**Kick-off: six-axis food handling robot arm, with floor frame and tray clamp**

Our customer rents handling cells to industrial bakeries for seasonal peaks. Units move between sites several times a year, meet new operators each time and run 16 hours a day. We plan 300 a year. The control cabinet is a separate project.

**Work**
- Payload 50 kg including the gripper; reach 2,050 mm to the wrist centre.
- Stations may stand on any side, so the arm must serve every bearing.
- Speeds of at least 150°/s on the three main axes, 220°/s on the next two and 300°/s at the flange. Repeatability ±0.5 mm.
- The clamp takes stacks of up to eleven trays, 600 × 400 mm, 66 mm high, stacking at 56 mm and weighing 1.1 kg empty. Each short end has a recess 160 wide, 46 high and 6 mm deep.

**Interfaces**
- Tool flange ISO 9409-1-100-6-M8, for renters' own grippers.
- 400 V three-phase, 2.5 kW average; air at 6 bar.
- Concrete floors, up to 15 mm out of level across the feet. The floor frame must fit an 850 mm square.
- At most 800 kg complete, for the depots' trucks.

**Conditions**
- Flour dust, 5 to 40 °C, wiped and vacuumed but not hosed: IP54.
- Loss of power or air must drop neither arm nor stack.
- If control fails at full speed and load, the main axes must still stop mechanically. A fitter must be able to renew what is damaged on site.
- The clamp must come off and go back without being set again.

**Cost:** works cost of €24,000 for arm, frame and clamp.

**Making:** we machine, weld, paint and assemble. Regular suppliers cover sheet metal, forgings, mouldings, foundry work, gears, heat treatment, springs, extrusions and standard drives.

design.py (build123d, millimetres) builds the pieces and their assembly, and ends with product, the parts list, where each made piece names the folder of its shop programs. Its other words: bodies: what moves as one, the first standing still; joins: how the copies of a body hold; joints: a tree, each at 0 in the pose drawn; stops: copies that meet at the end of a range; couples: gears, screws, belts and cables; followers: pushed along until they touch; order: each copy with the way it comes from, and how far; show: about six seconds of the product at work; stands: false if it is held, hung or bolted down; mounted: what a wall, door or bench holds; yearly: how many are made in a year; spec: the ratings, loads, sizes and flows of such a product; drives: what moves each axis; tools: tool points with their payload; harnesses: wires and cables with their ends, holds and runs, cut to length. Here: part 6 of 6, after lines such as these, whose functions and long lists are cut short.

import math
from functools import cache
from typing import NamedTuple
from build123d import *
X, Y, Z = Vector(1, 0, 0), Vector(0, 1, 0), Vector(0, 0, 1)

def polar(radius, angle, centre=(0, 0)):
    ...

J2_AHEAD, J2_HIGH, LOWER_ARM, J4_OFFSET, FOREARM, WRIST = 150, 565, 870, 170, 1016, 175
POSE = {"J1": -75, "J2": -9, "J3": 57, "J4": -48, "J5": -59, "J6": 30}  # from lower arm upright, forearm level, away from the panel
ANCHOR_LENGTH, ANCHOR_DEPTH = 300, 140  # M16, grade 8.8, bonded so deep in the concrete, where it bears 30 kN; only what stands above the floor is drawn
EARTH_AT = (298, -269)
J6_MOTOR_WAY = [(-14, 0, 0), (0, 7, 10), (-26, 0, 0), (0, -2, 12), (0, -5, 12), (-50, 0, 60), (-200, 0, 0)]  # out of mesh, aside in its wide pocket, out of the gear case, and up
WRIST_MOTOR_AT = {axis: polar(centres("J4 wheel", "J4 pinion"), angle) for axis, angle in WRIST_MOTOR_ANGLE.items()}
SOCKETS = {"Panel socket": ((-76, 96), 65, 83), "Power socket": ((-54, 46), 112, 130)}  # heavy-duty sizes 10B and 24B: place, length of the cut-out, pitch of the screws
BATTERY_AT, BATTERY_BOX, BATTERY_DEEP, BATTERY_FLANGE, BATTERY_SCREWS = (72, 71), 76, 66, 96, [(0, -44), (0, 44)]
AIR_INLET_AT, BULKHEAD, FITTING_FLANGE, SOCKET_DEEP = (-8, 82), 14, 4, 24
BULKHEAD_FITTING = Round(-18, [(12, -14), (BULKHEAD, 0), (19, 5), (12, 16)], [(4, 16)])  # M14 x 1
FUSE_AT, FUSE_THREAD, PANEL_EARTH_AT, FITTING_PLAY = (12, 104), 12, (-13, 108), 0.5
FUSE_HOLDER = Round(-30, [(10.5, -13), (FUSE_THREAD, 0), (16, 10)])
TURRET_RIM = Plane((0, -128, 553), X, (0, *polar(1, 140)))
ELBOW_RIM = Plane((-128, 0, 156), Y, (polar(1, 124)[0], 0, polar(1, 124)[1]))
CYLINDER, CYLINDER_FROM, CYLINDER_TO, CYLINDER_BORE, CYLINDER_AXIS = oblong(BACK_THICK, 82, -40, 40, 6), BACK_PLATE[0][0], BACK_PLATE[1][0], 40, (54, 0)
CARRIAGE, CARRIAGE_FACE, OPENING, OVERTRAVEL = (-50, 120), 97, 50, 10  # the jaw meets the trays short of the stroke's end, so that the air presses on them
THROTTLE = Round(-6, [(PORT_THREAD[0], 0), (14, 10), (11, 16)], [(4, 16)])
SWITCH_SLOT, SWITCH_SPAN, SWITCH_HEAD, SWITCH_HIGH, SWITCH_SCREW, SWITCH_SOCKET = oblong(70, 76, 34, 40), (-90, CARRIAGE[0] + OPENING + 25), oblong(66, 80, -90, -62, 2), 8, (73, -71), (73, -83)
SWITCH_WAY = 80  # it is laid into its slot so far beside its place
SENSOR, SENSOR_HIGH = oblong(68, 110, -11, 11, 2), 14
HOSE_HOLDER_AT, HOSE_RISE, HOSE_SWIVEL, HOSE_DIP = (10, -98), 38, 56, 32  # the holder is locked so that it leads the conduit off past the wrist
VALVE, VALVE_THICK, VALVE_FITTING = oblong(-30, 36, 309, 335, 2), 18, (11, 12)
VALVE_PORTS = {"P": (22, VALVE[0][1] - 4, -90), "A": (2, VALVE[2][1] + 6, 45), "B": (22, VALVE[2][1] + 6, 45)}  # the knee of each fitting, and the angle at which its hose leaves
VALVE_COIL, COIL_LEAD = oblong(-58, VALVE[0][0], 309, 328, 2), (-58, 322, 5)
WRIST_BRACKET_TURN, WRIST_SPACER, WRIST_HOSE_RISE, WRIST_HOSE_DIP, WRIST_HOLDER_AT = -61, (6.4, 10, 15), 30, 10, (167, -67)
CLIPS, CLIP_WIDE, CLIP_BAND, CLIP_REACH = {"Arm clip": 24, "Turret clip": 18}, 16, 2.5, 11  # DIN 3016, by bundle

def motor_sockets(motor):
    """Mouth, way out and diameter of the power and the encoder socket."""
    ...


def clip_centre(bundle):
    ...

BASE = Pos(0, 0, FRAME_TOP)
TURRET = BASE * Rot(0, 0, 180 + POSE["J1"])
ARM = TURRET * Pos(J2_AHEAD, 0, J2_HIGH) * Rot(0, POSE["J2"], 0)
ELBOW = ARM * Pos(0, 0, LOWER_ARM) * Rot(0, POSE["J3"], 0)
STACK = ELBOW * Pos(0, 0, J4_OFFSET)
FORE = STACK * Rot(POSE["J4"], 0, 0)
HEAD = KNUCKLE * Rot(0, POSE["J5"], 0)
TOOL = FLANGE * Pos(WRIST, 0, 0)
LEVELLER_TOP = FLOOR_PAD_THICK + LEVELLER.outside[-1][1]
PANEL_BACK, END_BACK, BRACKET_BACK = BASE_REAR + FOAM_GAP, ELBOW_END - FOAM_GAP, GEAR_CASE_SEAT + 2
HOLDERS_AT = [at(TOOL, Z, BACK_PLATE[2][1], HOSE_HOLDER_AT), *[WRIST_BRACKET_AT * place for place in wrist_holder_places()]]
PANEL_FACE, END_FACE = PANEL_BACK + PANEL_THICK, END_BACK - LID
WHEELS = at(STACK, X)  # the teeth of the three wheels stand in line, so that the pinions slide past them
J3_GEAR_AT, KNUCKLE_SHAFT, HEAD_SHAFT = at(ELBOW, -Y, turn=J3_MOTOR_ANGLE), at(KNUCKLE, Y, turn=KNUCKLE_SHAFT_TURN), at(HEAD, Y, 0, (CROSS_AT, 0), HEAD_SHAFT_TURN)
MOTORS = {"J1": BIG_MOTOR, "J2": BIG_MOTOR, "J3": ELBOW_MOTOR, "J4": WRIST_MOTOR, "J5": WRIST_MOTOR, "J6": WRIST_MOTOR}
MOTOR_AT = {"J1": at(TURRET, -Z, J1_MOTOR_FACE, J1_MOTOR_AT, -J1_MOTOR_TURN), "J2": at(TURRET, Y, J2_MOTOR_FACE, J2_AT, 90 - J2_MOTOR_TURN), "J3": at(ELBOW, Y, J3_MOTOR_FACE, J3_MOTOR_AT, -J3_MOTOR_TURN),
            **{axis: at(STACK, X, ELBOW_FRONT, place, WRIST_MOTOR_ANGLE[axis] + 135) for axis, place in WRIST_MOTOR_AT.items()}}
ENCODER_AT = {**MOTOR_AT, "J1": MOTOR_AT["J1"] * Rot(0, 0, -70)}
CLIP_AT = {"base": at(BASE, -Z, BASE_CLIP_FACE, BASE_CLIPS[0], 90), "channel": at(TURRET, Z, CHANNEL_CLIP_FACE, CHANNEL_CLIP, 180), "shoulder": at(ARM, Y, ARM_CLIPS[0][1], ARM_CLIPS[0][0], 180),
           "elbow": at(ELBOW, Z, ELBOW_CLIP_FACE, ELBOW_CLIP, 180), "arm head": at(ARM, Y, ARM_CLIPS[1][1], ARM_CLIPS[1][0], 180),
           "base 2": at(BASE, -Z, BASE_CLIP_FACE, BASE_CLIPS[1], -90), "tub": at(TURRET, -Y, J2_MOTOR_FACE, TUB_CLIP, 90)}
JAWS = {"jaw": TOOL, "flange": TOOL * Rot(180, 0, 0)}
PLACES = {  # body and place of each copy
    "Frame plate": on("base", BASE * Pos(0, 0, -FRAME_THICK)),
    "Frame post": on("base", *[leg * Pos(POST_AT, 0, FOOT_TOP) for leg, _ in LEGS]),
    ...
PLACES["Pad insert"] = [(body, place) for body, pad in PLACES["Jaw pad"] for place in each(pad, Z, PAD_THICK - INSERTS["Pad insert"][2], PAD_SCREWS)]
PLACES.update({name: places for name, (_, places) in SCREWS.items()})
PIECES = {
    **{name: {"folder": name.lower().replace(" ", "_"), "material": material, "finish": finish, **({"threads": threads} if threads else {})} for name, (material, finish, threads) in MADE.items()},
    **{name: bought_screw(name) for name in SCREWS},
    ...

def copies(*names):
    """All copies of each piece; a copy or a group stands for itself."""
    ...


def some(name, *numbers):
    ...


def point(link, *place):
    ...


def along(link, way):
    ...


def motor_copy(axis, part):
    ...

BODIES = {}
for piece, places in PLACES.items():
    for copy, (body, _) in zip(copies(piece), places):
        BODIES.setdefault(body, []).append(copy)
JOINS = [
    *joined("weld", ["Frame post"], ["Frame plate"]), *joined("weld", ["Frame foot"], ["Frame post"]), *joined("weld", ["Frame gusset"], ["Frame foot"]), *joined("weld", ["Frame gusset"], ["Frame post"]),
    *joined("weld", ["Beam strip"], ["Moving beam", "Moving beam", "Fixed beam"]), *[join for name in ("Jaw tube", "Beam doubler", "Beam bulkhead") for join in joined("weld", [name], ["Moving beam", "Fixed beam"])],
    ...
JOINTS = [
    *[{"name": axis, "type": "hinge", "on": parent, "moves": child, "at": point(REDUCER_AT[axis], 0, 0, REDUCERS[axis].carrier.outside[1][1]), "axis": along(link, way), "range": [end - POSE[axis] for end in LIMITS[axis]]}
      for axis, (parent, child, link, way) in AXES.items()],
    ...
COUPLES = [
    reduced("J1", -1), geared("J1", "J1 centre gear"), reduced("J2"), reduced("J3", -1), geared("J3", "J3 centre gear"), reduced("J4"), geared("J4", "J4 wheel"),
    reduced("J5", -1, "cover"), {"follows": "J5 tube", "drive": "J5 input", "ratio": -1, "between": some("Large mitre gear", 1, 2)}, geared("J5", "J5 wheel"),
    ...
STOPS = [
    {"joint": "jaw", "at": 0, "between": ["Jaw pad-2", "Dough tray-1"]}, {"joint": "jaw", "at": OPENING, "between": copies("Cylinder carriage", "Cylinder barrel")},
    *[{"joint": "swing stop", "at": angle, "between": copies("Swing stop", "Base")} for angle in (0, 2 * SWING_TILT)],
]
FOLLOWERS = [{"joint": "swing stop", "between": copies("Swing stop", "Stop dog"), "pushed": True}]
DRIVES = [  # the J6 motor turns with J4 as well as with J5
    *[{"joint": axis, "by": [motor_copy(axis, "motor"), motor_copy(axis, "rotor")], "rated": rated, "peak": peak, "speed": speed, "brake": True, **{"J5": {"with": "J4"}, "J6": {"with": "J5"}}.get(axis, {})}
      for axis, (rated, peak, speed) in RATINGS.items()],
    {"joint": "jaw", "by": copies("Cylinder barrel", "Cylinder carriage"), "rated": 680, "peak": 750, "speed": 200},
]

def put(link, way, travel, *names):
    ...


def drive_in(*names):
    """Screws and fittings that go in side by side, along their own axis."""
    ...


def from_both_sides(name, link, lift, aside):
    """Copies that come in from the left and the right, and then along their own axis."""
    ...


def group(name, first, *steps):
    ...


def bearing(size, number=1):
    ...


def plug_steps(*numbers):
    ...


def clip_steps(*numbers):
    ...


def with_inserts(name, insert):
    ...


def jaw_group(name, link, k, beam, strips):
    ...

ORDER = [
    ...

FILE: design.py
    group("wrist", ["Wrist housing"], put(FORE, -X, 200, "@J6 shaft"), put(FORE, -X, 850, "@J5 tube"), put(FORE, -X, 850, "Large circlip", "Wrist O-ring"), put(FORE, -X, 850, "Tube lip seal"),
          put(FORE, -X, 50, "Shaft seal"), put(FORE, -X, 50, "Wave spring"), put(WHEELS, X, 20, "Shaft key"), put(HEAD, X, 260, "Wrist head"),
          put(HEAD, -Y, 70, "@J5 reducer"), drive_in("J5 carrier screw"), put(HEAD, -Y, 30, "J5 reducer cover"), drive_in("J5 case screw"),
          put(HEAD, Y, 130, "@knuckle shaft"), put(HEAD, Y, 130, "@head shaft"), put(HEAD, Y, 60, "Small circlip"), put(HEAD, Y, 60, "J5 lip seal"), put(HEAD, Y, 60, *bearing("6910")),
          *[{"put": [copy], "path": [along(shaft, X * 4), along(HEAD, Y * 50)]} for copy, shaft in zip(copies("Spur key"), (KNUCKLE_SHAFT, HEAD_SHAFT))],
          put(HEAD, Y, 50, "Wrist spur gear-1"), put(HEAD, Y, 50, "Wrist spur gear-2"), put(KNUCKLE_SHAFT, -X, 25, "Gear clip-1"), put(HEAD_SHAFT, -X, 25, "Gear clip-2"),
          put(HEAD, Y, 40, "Wrist gasket"), put(HEAD, Y, 40, "Wrist cover"), drive_in("Wrist cover screw"), put(HEAD, X, 50, "@J6 reducer"), drive_in("J6 case screw"),
          drive_in("Flange dowel"), put(HEAD, X, 20, "Tool flange"), drive_in("J6 carrier screw with thread lock"), put(HEAD, X, 30, "Dowel-2"), *plug_steps(3, 4, 5, 6),
          drive_in("Diamond dowel-3"), put(FORE, -X, 720, "Forearm"), *from_both_sides("Wrist screw", FORE, 45, 200)),
    group("panel", ["Connector panel"], put(BASE, X, 90, *SOCKETS, "Battery box", "Air bulkhead-1", "Fuse holder", "Earth stud"), drive_in("Socket screw"), drive_in("Fitting nut-1", "Fuse holder nut", "Earth nut")),
    group("end lid", ["Elbow end lid"], drive_in("Air bulkhead-2", "Tool socket"), drive_in(*some("Fitting nut", 2, 3))),
    group("hose bracket", ["Hose bracket"], drive_in("Hose gland"), drive_in("Gland nut")),
    group("wrist bracket", ["Wrist bracket"], *map(drive_in, copies("Wrist hose holder", "Wrist holder screw"))),
    group("stack", ["Dough tray-1"], *[put(TOOL, Z, 20, tray) for tray in copies("Dough tray")[1:]]),
    *[group(leveller.lower(), [leveller], put(BASE, -Z, 70, nut)) for leveller, nut in zip(copies("Leveller"), copies("Leveller lock nut"))],
    group("frame", ["Frame plate"], put(BASE, -Z, 30, "Frame post"), put(BASE, -Z, 80, "Frame gusset"), put(BASE, -Z, 30, "Frame foot"), *[put(BASE, Z, 70, "@" + leveller.lower()) for leveller in copies("Leveller")]),
    *with_inserts("Jaw pad", "Pad insert"), *with_inserts("Jaw block", "Block insert"),
    jaw_group("moving jaw", JAWS["jaw"], 1, "Moving beam", (1, 2)),
    jaw_group("fixed jaw", JAWS["flange"], 2, "Fixed beam", (3,)),
    group("clamp", ["Cylinder barrel", "Cylinder head", "Cylinder foot", "Cylinder carriage"], {"put": copies("Jaw switch"), "path": [along(TOOL, Y * -SWITCH_WAY), along(TOOL, Z * 30)]},
          drive_in("Cylinder head screw"), drive_in("Cylinder flange screw"), drive_in("Cylinder rib screw"), drive_in("Cylinder screw"),
          drive_in("Throttle"), drive_in("Switch screw"), put(TOOL, X, 90, "Carriage shield"), put(TOOL, X, 30, "Beam spacer"), drive_in("Spacer screw"),
          put(TOOL, X, 30, "@moving jaw"), put(TOOL, X, 30, "@fixed jaw"), put(TOOL, X, 110, "Beam screw")),
    {"put": copies("Base")}, put(BASE, Z, 70, "Swing stop"), put(BASE, X, 90, "Swing pin"), drive_in("Swing pin screw"), put(BASE, Z, 40, "@turret"), drive_in("J1 carrier screw"), put(BASE, Z, 20, "Stop guard"), drive_in("Guard screw"), *clip_steps(1, 2, 6, 7),
    put(BASE, Z, 420, "@J1 motor"), drive_in("J1 motor screw"), *map(drive_in, copies("J1 grease plug")),
    put(TURRET, Y, 300, "@J2 reducer"), drive_in("J2 case screw"), put(TURRET, -Y, 380, "@J2 motor"), drive_in("J2 motor screw"), drive_in("Grease nipple-1"),
    put(TURRET, Y, 60, "Stop buffer"), *map(drive_in, copies("Buffer screw")), put(TURRET, Y, 220, "Lower arm"), drive_in("J2 carrier screw"), *plug_steps(1),
    drive_in("Buffer pin"), drive_in("Elbow buffer"), drive_in("Elbow buffer screw"), put(ARM, -Y, 60, "@elbow"), drive_in("J3 carrier screw"), *plug_steps(7),
    put(STACK, X, 200, "@gear case"), drive_in("Gear case screw"),  # its face and the cable duct's go on with flange sealant, which isn't drawn
    {"put": ["@J6 motor"], "path": [along(STACK, Vector(leg)) for leg in J6_MOTOR_WAY]},
    *[{"put": some("Wrist motor screw", *numbers), "path": [along(STACK, leg) for leg in (X * -100, Y * aside, Z * 95, X * -220)]} for numbers, aside in (((7, 8), -22), ((9,), 22))],
    put(STACK, -X, 300, "@J5 motor"), put(STACK, -X, 300, "@J4 motor"), drive_in(*some("Wrist motor screw", *range(1, 7))),
    put(STACK, X, 30, "@hose bracket"), drive_in("Hose bracket screw"),
    # The shafts stand out of the forearm, so the tube enters its seal in sight; flange and wrist head are turned by hand until first the one key, then the other, finds its wheel.
    put(FORE, X, 20, "@collar"), drive_in("J4 carrier screw"), put(FORE, X, 230, "@wrist"), *from_both_sides("Forearm screw", FORE, 150, 200),
    *clip_steps(3, 5), drive_in("V-ring"), put(TURRET, Y, 30, "Cable duct"), drive_in("Duct screw"),  # all seven clips are shut only when the harness lies in them
    drive_in("Panel gasket"), drive_in(*copies("Gasket spacer")[:-2]),
    put(BASE, X, 90, "@panel"), drive_in("Panel screw"), put(BASE, X, 80, "Battery cell"), put(BASE, X, 20, "Battery lid"), drive_in("Battery lid screw"),
    drive_in("Channel gasket"), drive_in("Channel lid"), drive_in("Channel lid screw"), put(TURRET, Y, 20, "Riser gasket"), put(TURRET, Y, 20, "Riser lid"), drive_in("Riser lid screw"), drive_in("Vent cap"),
    put(ARM, Y, 30, "Shoulder gasket", "Arm head gasket"), put(ARM, Y, 30, "Shoulder lid", "Arm head lid"), drive_in("Arm lid screw"), drive_in("Port cap"), drive_in("Duct gasket"), drive_in("Duct lid"), drive_in("Duct lid screw"),
    *[put(TURRET, TURRET_RIM.z_dir, 260, name) for name in ("Turret gasket", "Turret cover")], drive_in("Turret cover screw"),
    *[put(ELBOW, ELBOW_RIM.z_dir, 200, name) for name in ("Elbow gasket", "Elbow cover")], drive_in("Elbow cover screw", "Rim blanking screw"),
    drive_in("End lid gasket"), drive_in(*copies("Gasket spacer")[-2:]), put(ELBOW, -Y, 30, "@end lid"), drive_in("End lid screw"), drive_in("Valve bracket"), drive_in("Valve bracket screw"), drive_in("Valve", "Valve coil"), drive_in("Valve screw"),
    # On site the frame is levelled and its lock nuts are tightened; then the floor is drilled through the levellers, and the studs are bonded in.
    put(BASE, -Z, 60, "@frame"), *from_both_sides("Base washer", BASE, 20, 200), *from_both_sides("Base bolt", BASE, 50, 200), *from_both_sides("Eye hole screw", BASE, 30, 200), drive_in("Earth screw"),
    put(BASE, -Z, 20, "Thrust washer"), put(BASE, -Z, 20, "Floor pad"), put(BASE, Z, ANCHOR_DEPTH + LEVELLER_TOP + 5, "Anchor stud"), put(BASE, Z, 50, "Anchor washer"), put(BASE, Z, 50, "Anchor nut"),
    put(HEAD, -Y, 30, "Wrist bracket spacer"), put(HEAD, -Y, 30, "@wrist bracket"), drive_in("Wrist bracket screw"),
    put(TOOL, X, 20, "Centring ring"), put(TOOL, X, 30, "Back plate"), drive_in("Tool screw"),
    drive_in("Dowel-3", "Diamond dowel-4"), put(TOOL, X, 30, "@clamp"), drive_in("Back plate screw"),
    {"put": ["@stack"], "path": [along(TOOL, Y * OPENING / 2), along(TOOL, X * 400)], "aside": dict.fromkeys(BODIES["jaw"], along(TOOL, Y * (OPENING - 1)))},  # the jaw opens for the trays
    put(TOOL, Z, 80, "Sensor post"), drive_in("Post screw"), drive_in("Stack sensor"), drive_in("Sensor screw"), drive_in("Hose holder"), drive_in("Holder screw"),
]


# ---------------------------------------------------------------- Wiring
# Rails, all from the controller's cabinet, whose two-channel stop circuit opens the contactors ahead of the amplifier and lets the brakes fall in:
#   400 V three-phase from the six-axis amplifier, 18 A for J1 and J2, 9 A for J3, 4 A for each wrist motor: power socket, a sleeved set of cores to each motor's power plug.
#   90 V direct from the brake output, 0.4 A a brake: two cores of the same sets.
#   5 V from the servo board, 0.3 A an encoder, and its serial line: signal socket, two screened twisted pairs to each encoder.
#   6 V from the four D cells, which keeps the encoders' counts: battery leads, through a 0.5 A fuse, to two splices, and from these by two cores to each encoder.
#   24 V from the tool output, 0.5 A: signal socket to the tool socket, and on to the valve, the stack sensor and the jaw switch, whose two outputs say gripped and open.
#   Air at 6 bar: bulkhead in the base to bulkhead on the elbow, valve, and two hoses to the throttles on the clamp's cylinder, which set 200 mm/s; without current the valve shuts the jaw.
#   Earth: from the power socket to each motor, and by its housing to the panel, whose stud has a lead to the frame and base.
#   Screens: each pair's drain wire lies on a pin of its encoder; behind the panel all meet in a splice, which goes to the earth stud and, by pin 25, on to the controller.
# J1 twists the harness by 570 degrees a metre along its axis, and J3 by 380. It has no thick cable: the 3 mm pairs bear 600, and all else is loose fine-stranded cores.
MOTOR_WIRES = {"J1": (4, 18), "J2": (4, 18), "J3": (2.5, 9), **dict.fromkeys(WRIST_MOTOR_AT, (0.75, 4))}  # mm2, amps
POWER_MODULES = {"power": (("J1", "J2"), 8, 40, 6, -30), "wrist power": (("J3", *WRIST_MOTOR_AT), 16, 16, 4, 2), "brakes": ((), 12, 10, 2.5, 30)}  # axes, contacts, their amps and mm2, place along the socket
WRIST_LEADS = {"J4": (165, 180), "J5": (135, 115), "J6": (150, 140)}
ENCODER_CORES = [("+5V", "red", 0.3), ("0V", "black", 0.3), ("data+", "white", 0.01), ("data-", "brown", 0.01)]
TOOL_CORES = [("+24V", 37, "brown", 0.1), ("valve", 38, "white", 0.05), ("24V return", 39, "blue", 0.15), ("stack", 40, "black", 0.01),
              ("gripped", 41, "grey", 0.01), ("open", 42, "pink", 0.01), ("valve return", 36, "violet", 0.05)]  # net, pin of the signal socket, colour, amps


def end(copy, by, link, place, out, **more):
    return {"on": copy, "by": by, "at": point(link, *place), "out": along(link, out), **more}


def motor_end(axis, which):
    mouth, way, d = motor_sockets(MOTORS[axis])[which]
    return end(motor_copy(axis, ("motor", "encoder")[which]), f"M{d} {(6, 8)[which]}", (MOTOR_AT, ENCODER_AT)[which][axis], mouth, way, keyed=f"lead length and marker sleeve {axis}")


def clip_hold(name):
    k = list(CLIP_AT).index(name)
    copy = copies(*CLIPS)[k]
    return {"by": copy, "at": point(CLIP_AT[name], *clip_centre(CLIPS[copy.split("-")[0]])), "along": along(CLIP_AT[name], Y)}


def holder_hold(copy, place, rise, swivel, dip):
    bore = place * Pos(0, 0, rise) * Rot(0, 0, swivel) * Rot(0, -dip, 0)
    return {"by": copy, "at": point(bore), "along": along(bore, X)}


def led(link, *places):
    return [point(link, *place) for place in places]


def motor_wires(axis):
    """Single fine-stranded cores, which bear the joints' twist better than a jacketed cable."""
    k, (mm2, amps) = list(MOTORS).index(axis), MOTOR_WIRES[axis]
    module, before = next((name, 4 * axes.index(axis)) for name, (axes, *_) in POWER_MODULES.items() if axis in axes)
    pins = [f"{module}.{before + n}" for n in (1, 2, 3, 4)] + [f"brakes.{2 * k + n}" for n in (1, 2)]
    cores = [("U", mm2, "brown", amps), ("V", mm2, "black", amps), ("W", mm2, "grey", amps), ("PE", mm2, "green-yellow", 0), ("brake+", 0.75, "red", 0.4), ("brake-", 0.75, "blue", 0.4)]
    return [[f"{axis} {net}", pins[n], f"{axis} motor.{n + 1}", f"{size} mm2 flex 600 V {colour}", load] for n, (net, size, colour, load) in enumerate(cores)]


def encoder_pairs(axis):
    """The cores of the supply's pair and of the serial pair: net, number where the jackets end, pin at the encoder, colour, amps, and where each goes on to."""
    k = list(MOTORS).index(axis)
    cores = [(f"{axis} {net}", 6 * k + n, n, colour, amps, f"signal.{4 * k + n}") for n, (net, colour, amps) in enumerate(ENCODER_CORES, 1)]
    return [[*cores[2 * n:2 * n + 2], ("screen", 6 * k + 5 + n, 7 + n, "green", 0, "screens.1")] for n in (0, 1)]


def encoder_cables(axis):
    return [{"kind": "2x0.25 screened twisted-pair torsion robot cable with drain wire", "d": 3, "from": "jackets", "to": f"{axis} encoder",
             "cores": [[net, str(number), str(pin), colour, amps] for net, number, pin, colour, amps, _ in pair]} for pair in encoder_pairs(axis)]


def encoder_wires(axis):
    """The pairs' tails behind the panel, and the battery's two cores."""
    tails = [[net, goal, f"jackets.{number}", f"0.25 mm2 {colour}", amps] for pair in encoder_pairs(axis) for net, number, _, colour, amps, goal in pair]
    return tails + [[net, f"{splice}.1", f"{axis} encoder.{pin}", f"0.14 mm2 flex {colour}", 0.001] for net, splice, pin, colour in (("BAT+", "plus", 5, "yellow"), ("BAT-", "minus", 6, "violet"))]


def hose(start, finish):
    return {"kind": "white PU air hose 6 mm", "d": 6, "from": start, "to": finish}


def fold(side, high):
    return led(BASE, (190, side, high), (150, -45, high), (190, -10, high), (230, -6, high), (260, 30, (high + 46) / 2))


def sleeved(*via):
    return {"via": list(via), "cover": "braid"}


FITTING_IN, FITTING_OUT = (0, 0, BULKHEAD_FITTING.start), (0, 0, BULKHEAD_FITTING.outside[-1][1])
AIR_IN_AT, AIR_OUT_AT, TOOL_SOCKET_AT, VALVE_AT, SENSOR_AT = (place for name in ("Air bulkhead", "Tool socket", "Valve", "Stack sensor") for _, place in PLACES[name])
ARM_HARNESS = {
    "name": "Arm", "after": "@panel",
    "ends": {
        **{name: end("Connector panel-1", f"heavy-duty {pins}", BASE, (PANEL_FACE - SOCKET_DEEP, *polar(place, 0, SOCKETS["Power socket"][0])), -X, drawn="Power socket-1", amps=amps, mm2=mm2, keyed="its place in the frame")
           for name, (_, pins, amps, mm2, place) in POWER_MODULES.items()},
        "signal": end("Connector panel-1", "heavy-duty 42", BASE, (PANEL_FACE - SOCKET_DEEP, *SOCKETS["Panel socket"][0]), -X, drawn="Panel socket-1", amps=10, mm2=2.5),
        **{name: {"by": by, "at": point(BASE, *place), "along": along(BASE, way)}
           for name, by, place, way in (("jackets", "strip", (277, -62, 87), X), ("plus", "splice", (298, -22, 108), Y), ("minus", "splice", (285, -22, 98), Y), ("screens", "splice", (300, -96, 66), Y))},
        "stud": end("Earth nut-1", "ring M6", BASE, (PANEL_BACK, *PANEL_EARTH_AT), -Y, row=along(BASE, -X)),
        "battery": end("Battery box-1", "spade 4.8", BASE, (PANEL_FACE - BATTERY_DEEP, *BATTERY_AT), -X, row=along(BASE, Z), pitch=12),
        "fuse": end("Fuse holder-1", "solder", BASE, (PANEL_FACE + FUSE_HOLDER.start, *FUSE_AT), -X, row=along(BASE, Y), pitch=5),
        "air in": end("Air bulkhead-1", "fitting", AIR_IN_AT, FITTING_IN, -Z), "air out": end("Air bulkhead-2", "fitting", AIR_OUT_AT, FITTING_IN, -Z),
        "tool": end("Elbow end lid-1", "M12 8", TOOL_SOCKET_AT, FITTING_IN, -Z, drawn="Tool socket-1"),
        **{f"{axis} {part}": motor_end(axis, which) for axis in MOTORS for which, part in enumerate(("motor", "encoder"))},
        "J3 motor": motor_end("J3", 0) | {"exit": along(ELBOW, -Y)},
    },
    "holds": {**{name: clip_hold(name) for name in CLIP_AT},
              "panel fork": {"at": point(BASE, 222, 68, 46), "along": along(BASE, X)}, "wrist fork": {"at": point(ELBOW, -58, -126, 205), "along": along(ELBOW, Vector(-0.6, 0.8, 0))}},
    "runs": [
        # Behind the panel the leads lie in a fold, which lets it come 200 mm off and be laid aside
        sleeved("power", 450, *fold(-95, 28), "panel fork"), sleeved("wrist power", 420, *fold(-72, 44), "panel fork"), sleeved("brakes", 420, *fold(-62, 16), "panel fork"), ["air in", 445, *fold(-60, 58), "panel fork"],
        ["signal", 53, "jackets"], sleeved("jackets", 370, *fold(-78, 72), "panel fork"), ["fuse", 45, "plus", 60, "jackets"], ["battery", 125, *led(BASE, (250, 55, 85), (268, 15, 96)), "minus", 49, "jackets"],
        ["stud", 105, "screens", 55, "jackets"], ["panel fork", 68, "base"], ["panel fork", 72, "base 2"],
        sleeved("base", 600, *led(BASE, (70, 60, 55), (10, 14, 140)), *led(TURRET, (-5, 10, 310), (-25, 60, 362)), "channel"),
        sleeved("base 2", 575, *led(BASE, (60, 15, 50), (-2, -14, 140)), *led(TURRET, (0, -18, 320), (25, -35, 385)), "tub"),
        sleeved("tub", 330, *led(TURRET, (150, -56, 380), (205, -75, 412), (160, -105, 440)), "J1 motor"),
        sleeved("tub", 340, *led(TURRET, (125, -55, 425), (80, -75, 455), (0, -55, 490), (-45, -50, 545)), "J1 encoder"),
        sleeved("tub", 290, *led(TURRET, (160, -56, 372), (235, -78, 352), (238, -118, 380)), "J2 motor"),
        sleeved("tub", 350, *led(TURRET, (140, -70, 375), (170, -160, 365), (210, -235, 420)), "J2 encoder"),
        sleeved("channel", 592, *led(TURRET, (-44, 240, 358), (0, 292, 395), (100, 298, 505)), *led(ARM, (0, 255, -12), (0, 205, 50)), "shoulder"),
        sleeved("shoulder", 570, "arm head"), sleeved("arm head", 510, *led(ARM, (0, 188, 835), (0, 130, LOWER_ARM), (0, -90, LOWER_ARM)), "elbow"),
        sleeved("elbow", 245, *led(ELBOW, (25, -285, 15), (70, -285, 70)), "J3 motor"),
        sleeved("elbow", 260, *led(ELBOW, (40, -285, 5), (90, -322, 50), (80, -332, 98)), "J3 encoder"),
        ["elbow", 185, "air out"], sleeved("elbow", 170, "tool"),
        sleeved("elbow", 515, *led(ELBOW, (40, -290, 5), (100, -300, 75), (90, -255, 170), (15, -195, 205)), "wrist fork"),
        *[run for axis, (power, signal) in WRIST_LEADS.items() for run in (sleeved("wrist fork", power, f"{axis} motor"), sleeved("wrist fork", signal, f"{axis} encoder"))],
    ],
    "wires": [["CELL+", "battery.1", "fuse.1", "0.5 mm2 red", 0.01], ["BAT+", "fuse.2", "plus.1", "0.5 mm2 red", 0.01], ["BAT-", "battery.2", "minus.1", "0.5 mm2 black", 0.01],
              ["screen", "screens.1", "signal.25", "0.5 mm2 green", 0], ["screen", "screens.1", "stud.1", "1.5 mm2 green", 0],
              *[[net, f"signal.{pin}", f"tool.{n}", f"0.25 mm2 flex {colour}", amps] for n, (net, pin, colour, amps) in enumerate(TOOL_CORES, 1)],
              *[wire for axis in MOTORS for wire in motor_wires(axis) + encoder_wires(axis)]],
    "cables": [*[cable for axis in MOTORS for cable in encoder_cables(axis)], hose("air in", "air out")],
}
VALVE_ENDS = {name: end("Valve-1", "fitting", VALVE_AT, (*polar(VALVE_FITTING[1], angle, knee), VALVE_THICK / 2), Vector(polar(1, angle))) for name, (*knee, angle) in VALVE_PORTS.items()}
SUPPLY_HOSE = {
    "name": "Valve supply", "after": "Valve screw-1", "ends": {"elbow": end("Air bulkhead-2", "fitting", AIR_OUT_AT, FITTING_OUT, Z), "P": VALVE_ENDS["P"]},
    "runs": [["elbow", 315, *led(ELBOW, (70, -412, 65), (35, -390, 200)), "P"]], "cables": [hose("elbow", "P")],
}
DRESS_PACK = {
    "name": "Clamp", "after": "Holder screw-1",
    "ends": {"socket": end("Tool socket-1", "M12 8", TOOL_SOCKET_AT, FITTING_OUT, Z), "solenoid": end("Valve coil-1", "lead", VALVE_AT, COIL_LEAD, -X),
             "sensor": end("Stack sensor-1", "M8 4", SENSOR_AT, (103, 19, SENSOR_HIGH / 2), Y, exit=along(TOOL, -Z)), "A": VALVE_ENDS["A"], "B": VALVE_ENDS["B"],
             "switch": end("Jaw switch-1", "M8 4", TOOL, (*SWITCH_SOCKET, CYLINDER[2][1] + 2 * SWITCH_HIGH), Z, exit=along(TOOL, X), keyed="lead length"),
             **{name: end(copy, "fitting", place, (0, 0, THROTTLE.outside[-1][1]), Z) for name, copy, (_, place) in zip(("open", "shut"), copies("Throttle"), PLACES["Throttle"])}},
    "holds": {"lid fork": {"at": point(ELBOW, 50, -400, 115), "along": along(ELBOW, Z)},
              "gland": {"by": "Hose gland-1", "at": point(PLACES["Hose gland"][0][1], 0, 0, 9), "along": along(ELBOW, X)},
              **{name: holder_hold(copy, place, WRIST_HOSE_RISE, 0, WRIST_HOSE_DIP) for name, copy, place in zip(("wrist in", "wrist out"), copies("Wrist hose holder"), HOLDERS_AT[1:])},
              "holder": holder_hold("Hose holder-1", HOLDERS_AT[0], HOSE_RISE, HOSE_SWIVEL, HOSE_DIP)},
    "runs": [
        {"via": ["socket", 175, "lid fork"], "cover": "grey sleeve"},
        {"via": ["lid fork", 430, *led(ELBOW, (85, -390, 250), (105, -330, 320), (120, -235, 334)), "gland"], "cover": "grey sleeve"},
        {"via": ["lid fork", 0, *led(ELBOW, (30, -404, 275), (0, -404, 325), (-84, -404, 328), (-84, -375, 322)), "solenoid"], "dressed": True},
        ["A", 335, *led(ELBOW, (50, -375, 395), (72, -335, 418), (78, -288, 422), (88, -246, 402), (120, -215, 360)), "gland"],
        ["B", 295, *led(ELBOW, (66, -372, 382), (82, -335, 400), (90, -294, 402), (127, -221, 354)), "gland"],
        # The first length hangs slack enough to wind once round the forearm with J4; the loop behind the wrist bracket winds once round the wrist head with J6
        {"via": ["gland", 1740, *led(HEAD, (-410, -260, 520), (-400, -260, 345), (-410, -260, 175), (-420, -260, 0), (-410, -265, -175), (-355, -265, -335), (-230, -250, -455), (-65, -215, -465), (45, -165, -345)), "wrist in", 106, "wrist out",
                 1370, *led(HEAD, (-45, -315, -100), (-80, -440, -145), (-95, -525, -245), (-70, -535, -380), (-5, -450, -460), (55, -335, -440), (95, -250, -345), (120, -200, -220), (140, -170, -85)), "holder"], "cover": "grey conduit 26"},
        ["holder", 185, *led(TOOL, (50, -68, 125), (72, -100, 122)), "open"], ["holder", 170, *led(TOOL, (45, -62, 120), (66, -75, 112)), "shut"], ["holder", 235, *led(TOOL, (60, -50, 122), (130, -70, 100)), "switch"],
        {"via": ["holder", 345, *led(TOOL, (42, -40, 130), (42, 60, 155), (70, 115, 190)), "sensor"], "cover": "grey sleeve"},
    ],
    "cables": [hose("A", "open"), hose("B", "shut"),
               {"kind": "white 2x0.14 cable", "d": 3.2, "from": "socket", "to": "solenoid", "cores": [["valve", "2", "1", "brown", 0.05], ["valve return", "7", "2", "blue", 0.05]]},
               {"kind": "3x0.25 robot cable", "d": 4.3, "from": "socket", "to": "sensor", "cores": [["+24V", "1", "1", "brown", 0.1], ["24V return", "3", "3", "blue", 0.1], ["stack", "4", "4", "black", 0.01]]},
               {"kind": "4x0.14 robot cable", "d": 4, "from": "socket", "to": "switch",
                "cores": [["+24V", "1", "1", "brown", 0.02], ["open", "6", "2", "white", 0.01], ["24V return", "3", "3", "blue", 0.02], ["gripped", "5", "4", "black", 0.01]]}],
}
EARTH_LEAD = {  # both rings lie on toothed washers and bared metal, which aren't drawn
    "name": "Earth", "after": "Earth screw-1",
    "ends": {"frame": end("Earth screw-1", "ring M6", BASE, (*EARTH_AT, 0), X, row=along(BASE, Z)), "panel": end("Earth stud-1", "ring M6", BASE, (PANEL_FACE, *PANEL_EARTH_AT), Z, row=along(BASE, X))},
    "runs": [["frame", 425, *led(BASE, (365, -268, 15), (392, -235, 70), (368, -175, 120), (356, -90, 148), (354, -20, 158)), "panel"]], "wires": [["PE", "frame.1", "panel.1", "6 mm2 green-yellow"]],
}
HARNESSES = [ARM_HARNESS, SUPPLY_HOSE, DRESS_PACK, EARTH_LEAD]

WORK_CYCLE = [
    (0, -6, -13, -11, 11, 19, 1), (22, 2, -19, 7, 21, 5, 0.6), (50, 12, -29, 48, 28, -30, 0.7), (100, 27, -47, 93, 22, -68, 1.2), (100, 40, -40, 80, 6, -50, 1), (100, 62, -43, 75, -11, -40, 1.2),
]

product = {
    "name": "Six-axis food handling robot arm",
    "yearly": 300,
    "pieces": PIECES,
    "bodies": BODIES,
    "joins": JOINS,
    "joints": JOINTS,
    "stops": STOPS,
    "followers": FOLLOWERS,
    "couples": COUPLES,
    "drives": DRIVES,
    "tools": [{"on": "Tool flange-1", "at": point(TOOL), "payload_kg": 50}],
    "harnesses": HARNESSES,
    "order": ORDER,
    "stands": False,
    "mounted": copies("Anchor stud", "Floor pad"),
    "spec": {"grams": 700000, "volts": 400, "watts": 2500, "ip": 54, "mates": [["Tool flange-1", "PCD 100"]]},  # the arm's 560 kg, with an estimated 100 kg of frame and 40 kg of clamp and trays; IP54 is the body's, forearm and wrist are sealed at every face and shaft
    "show": [{"move": dict(zip(POSE, angles)), "seconds": seconds} for *angles, seconds in WORK_CYCLE] + [{"move": {"jaw": OPENING}, "seconds": 0.6}],
}
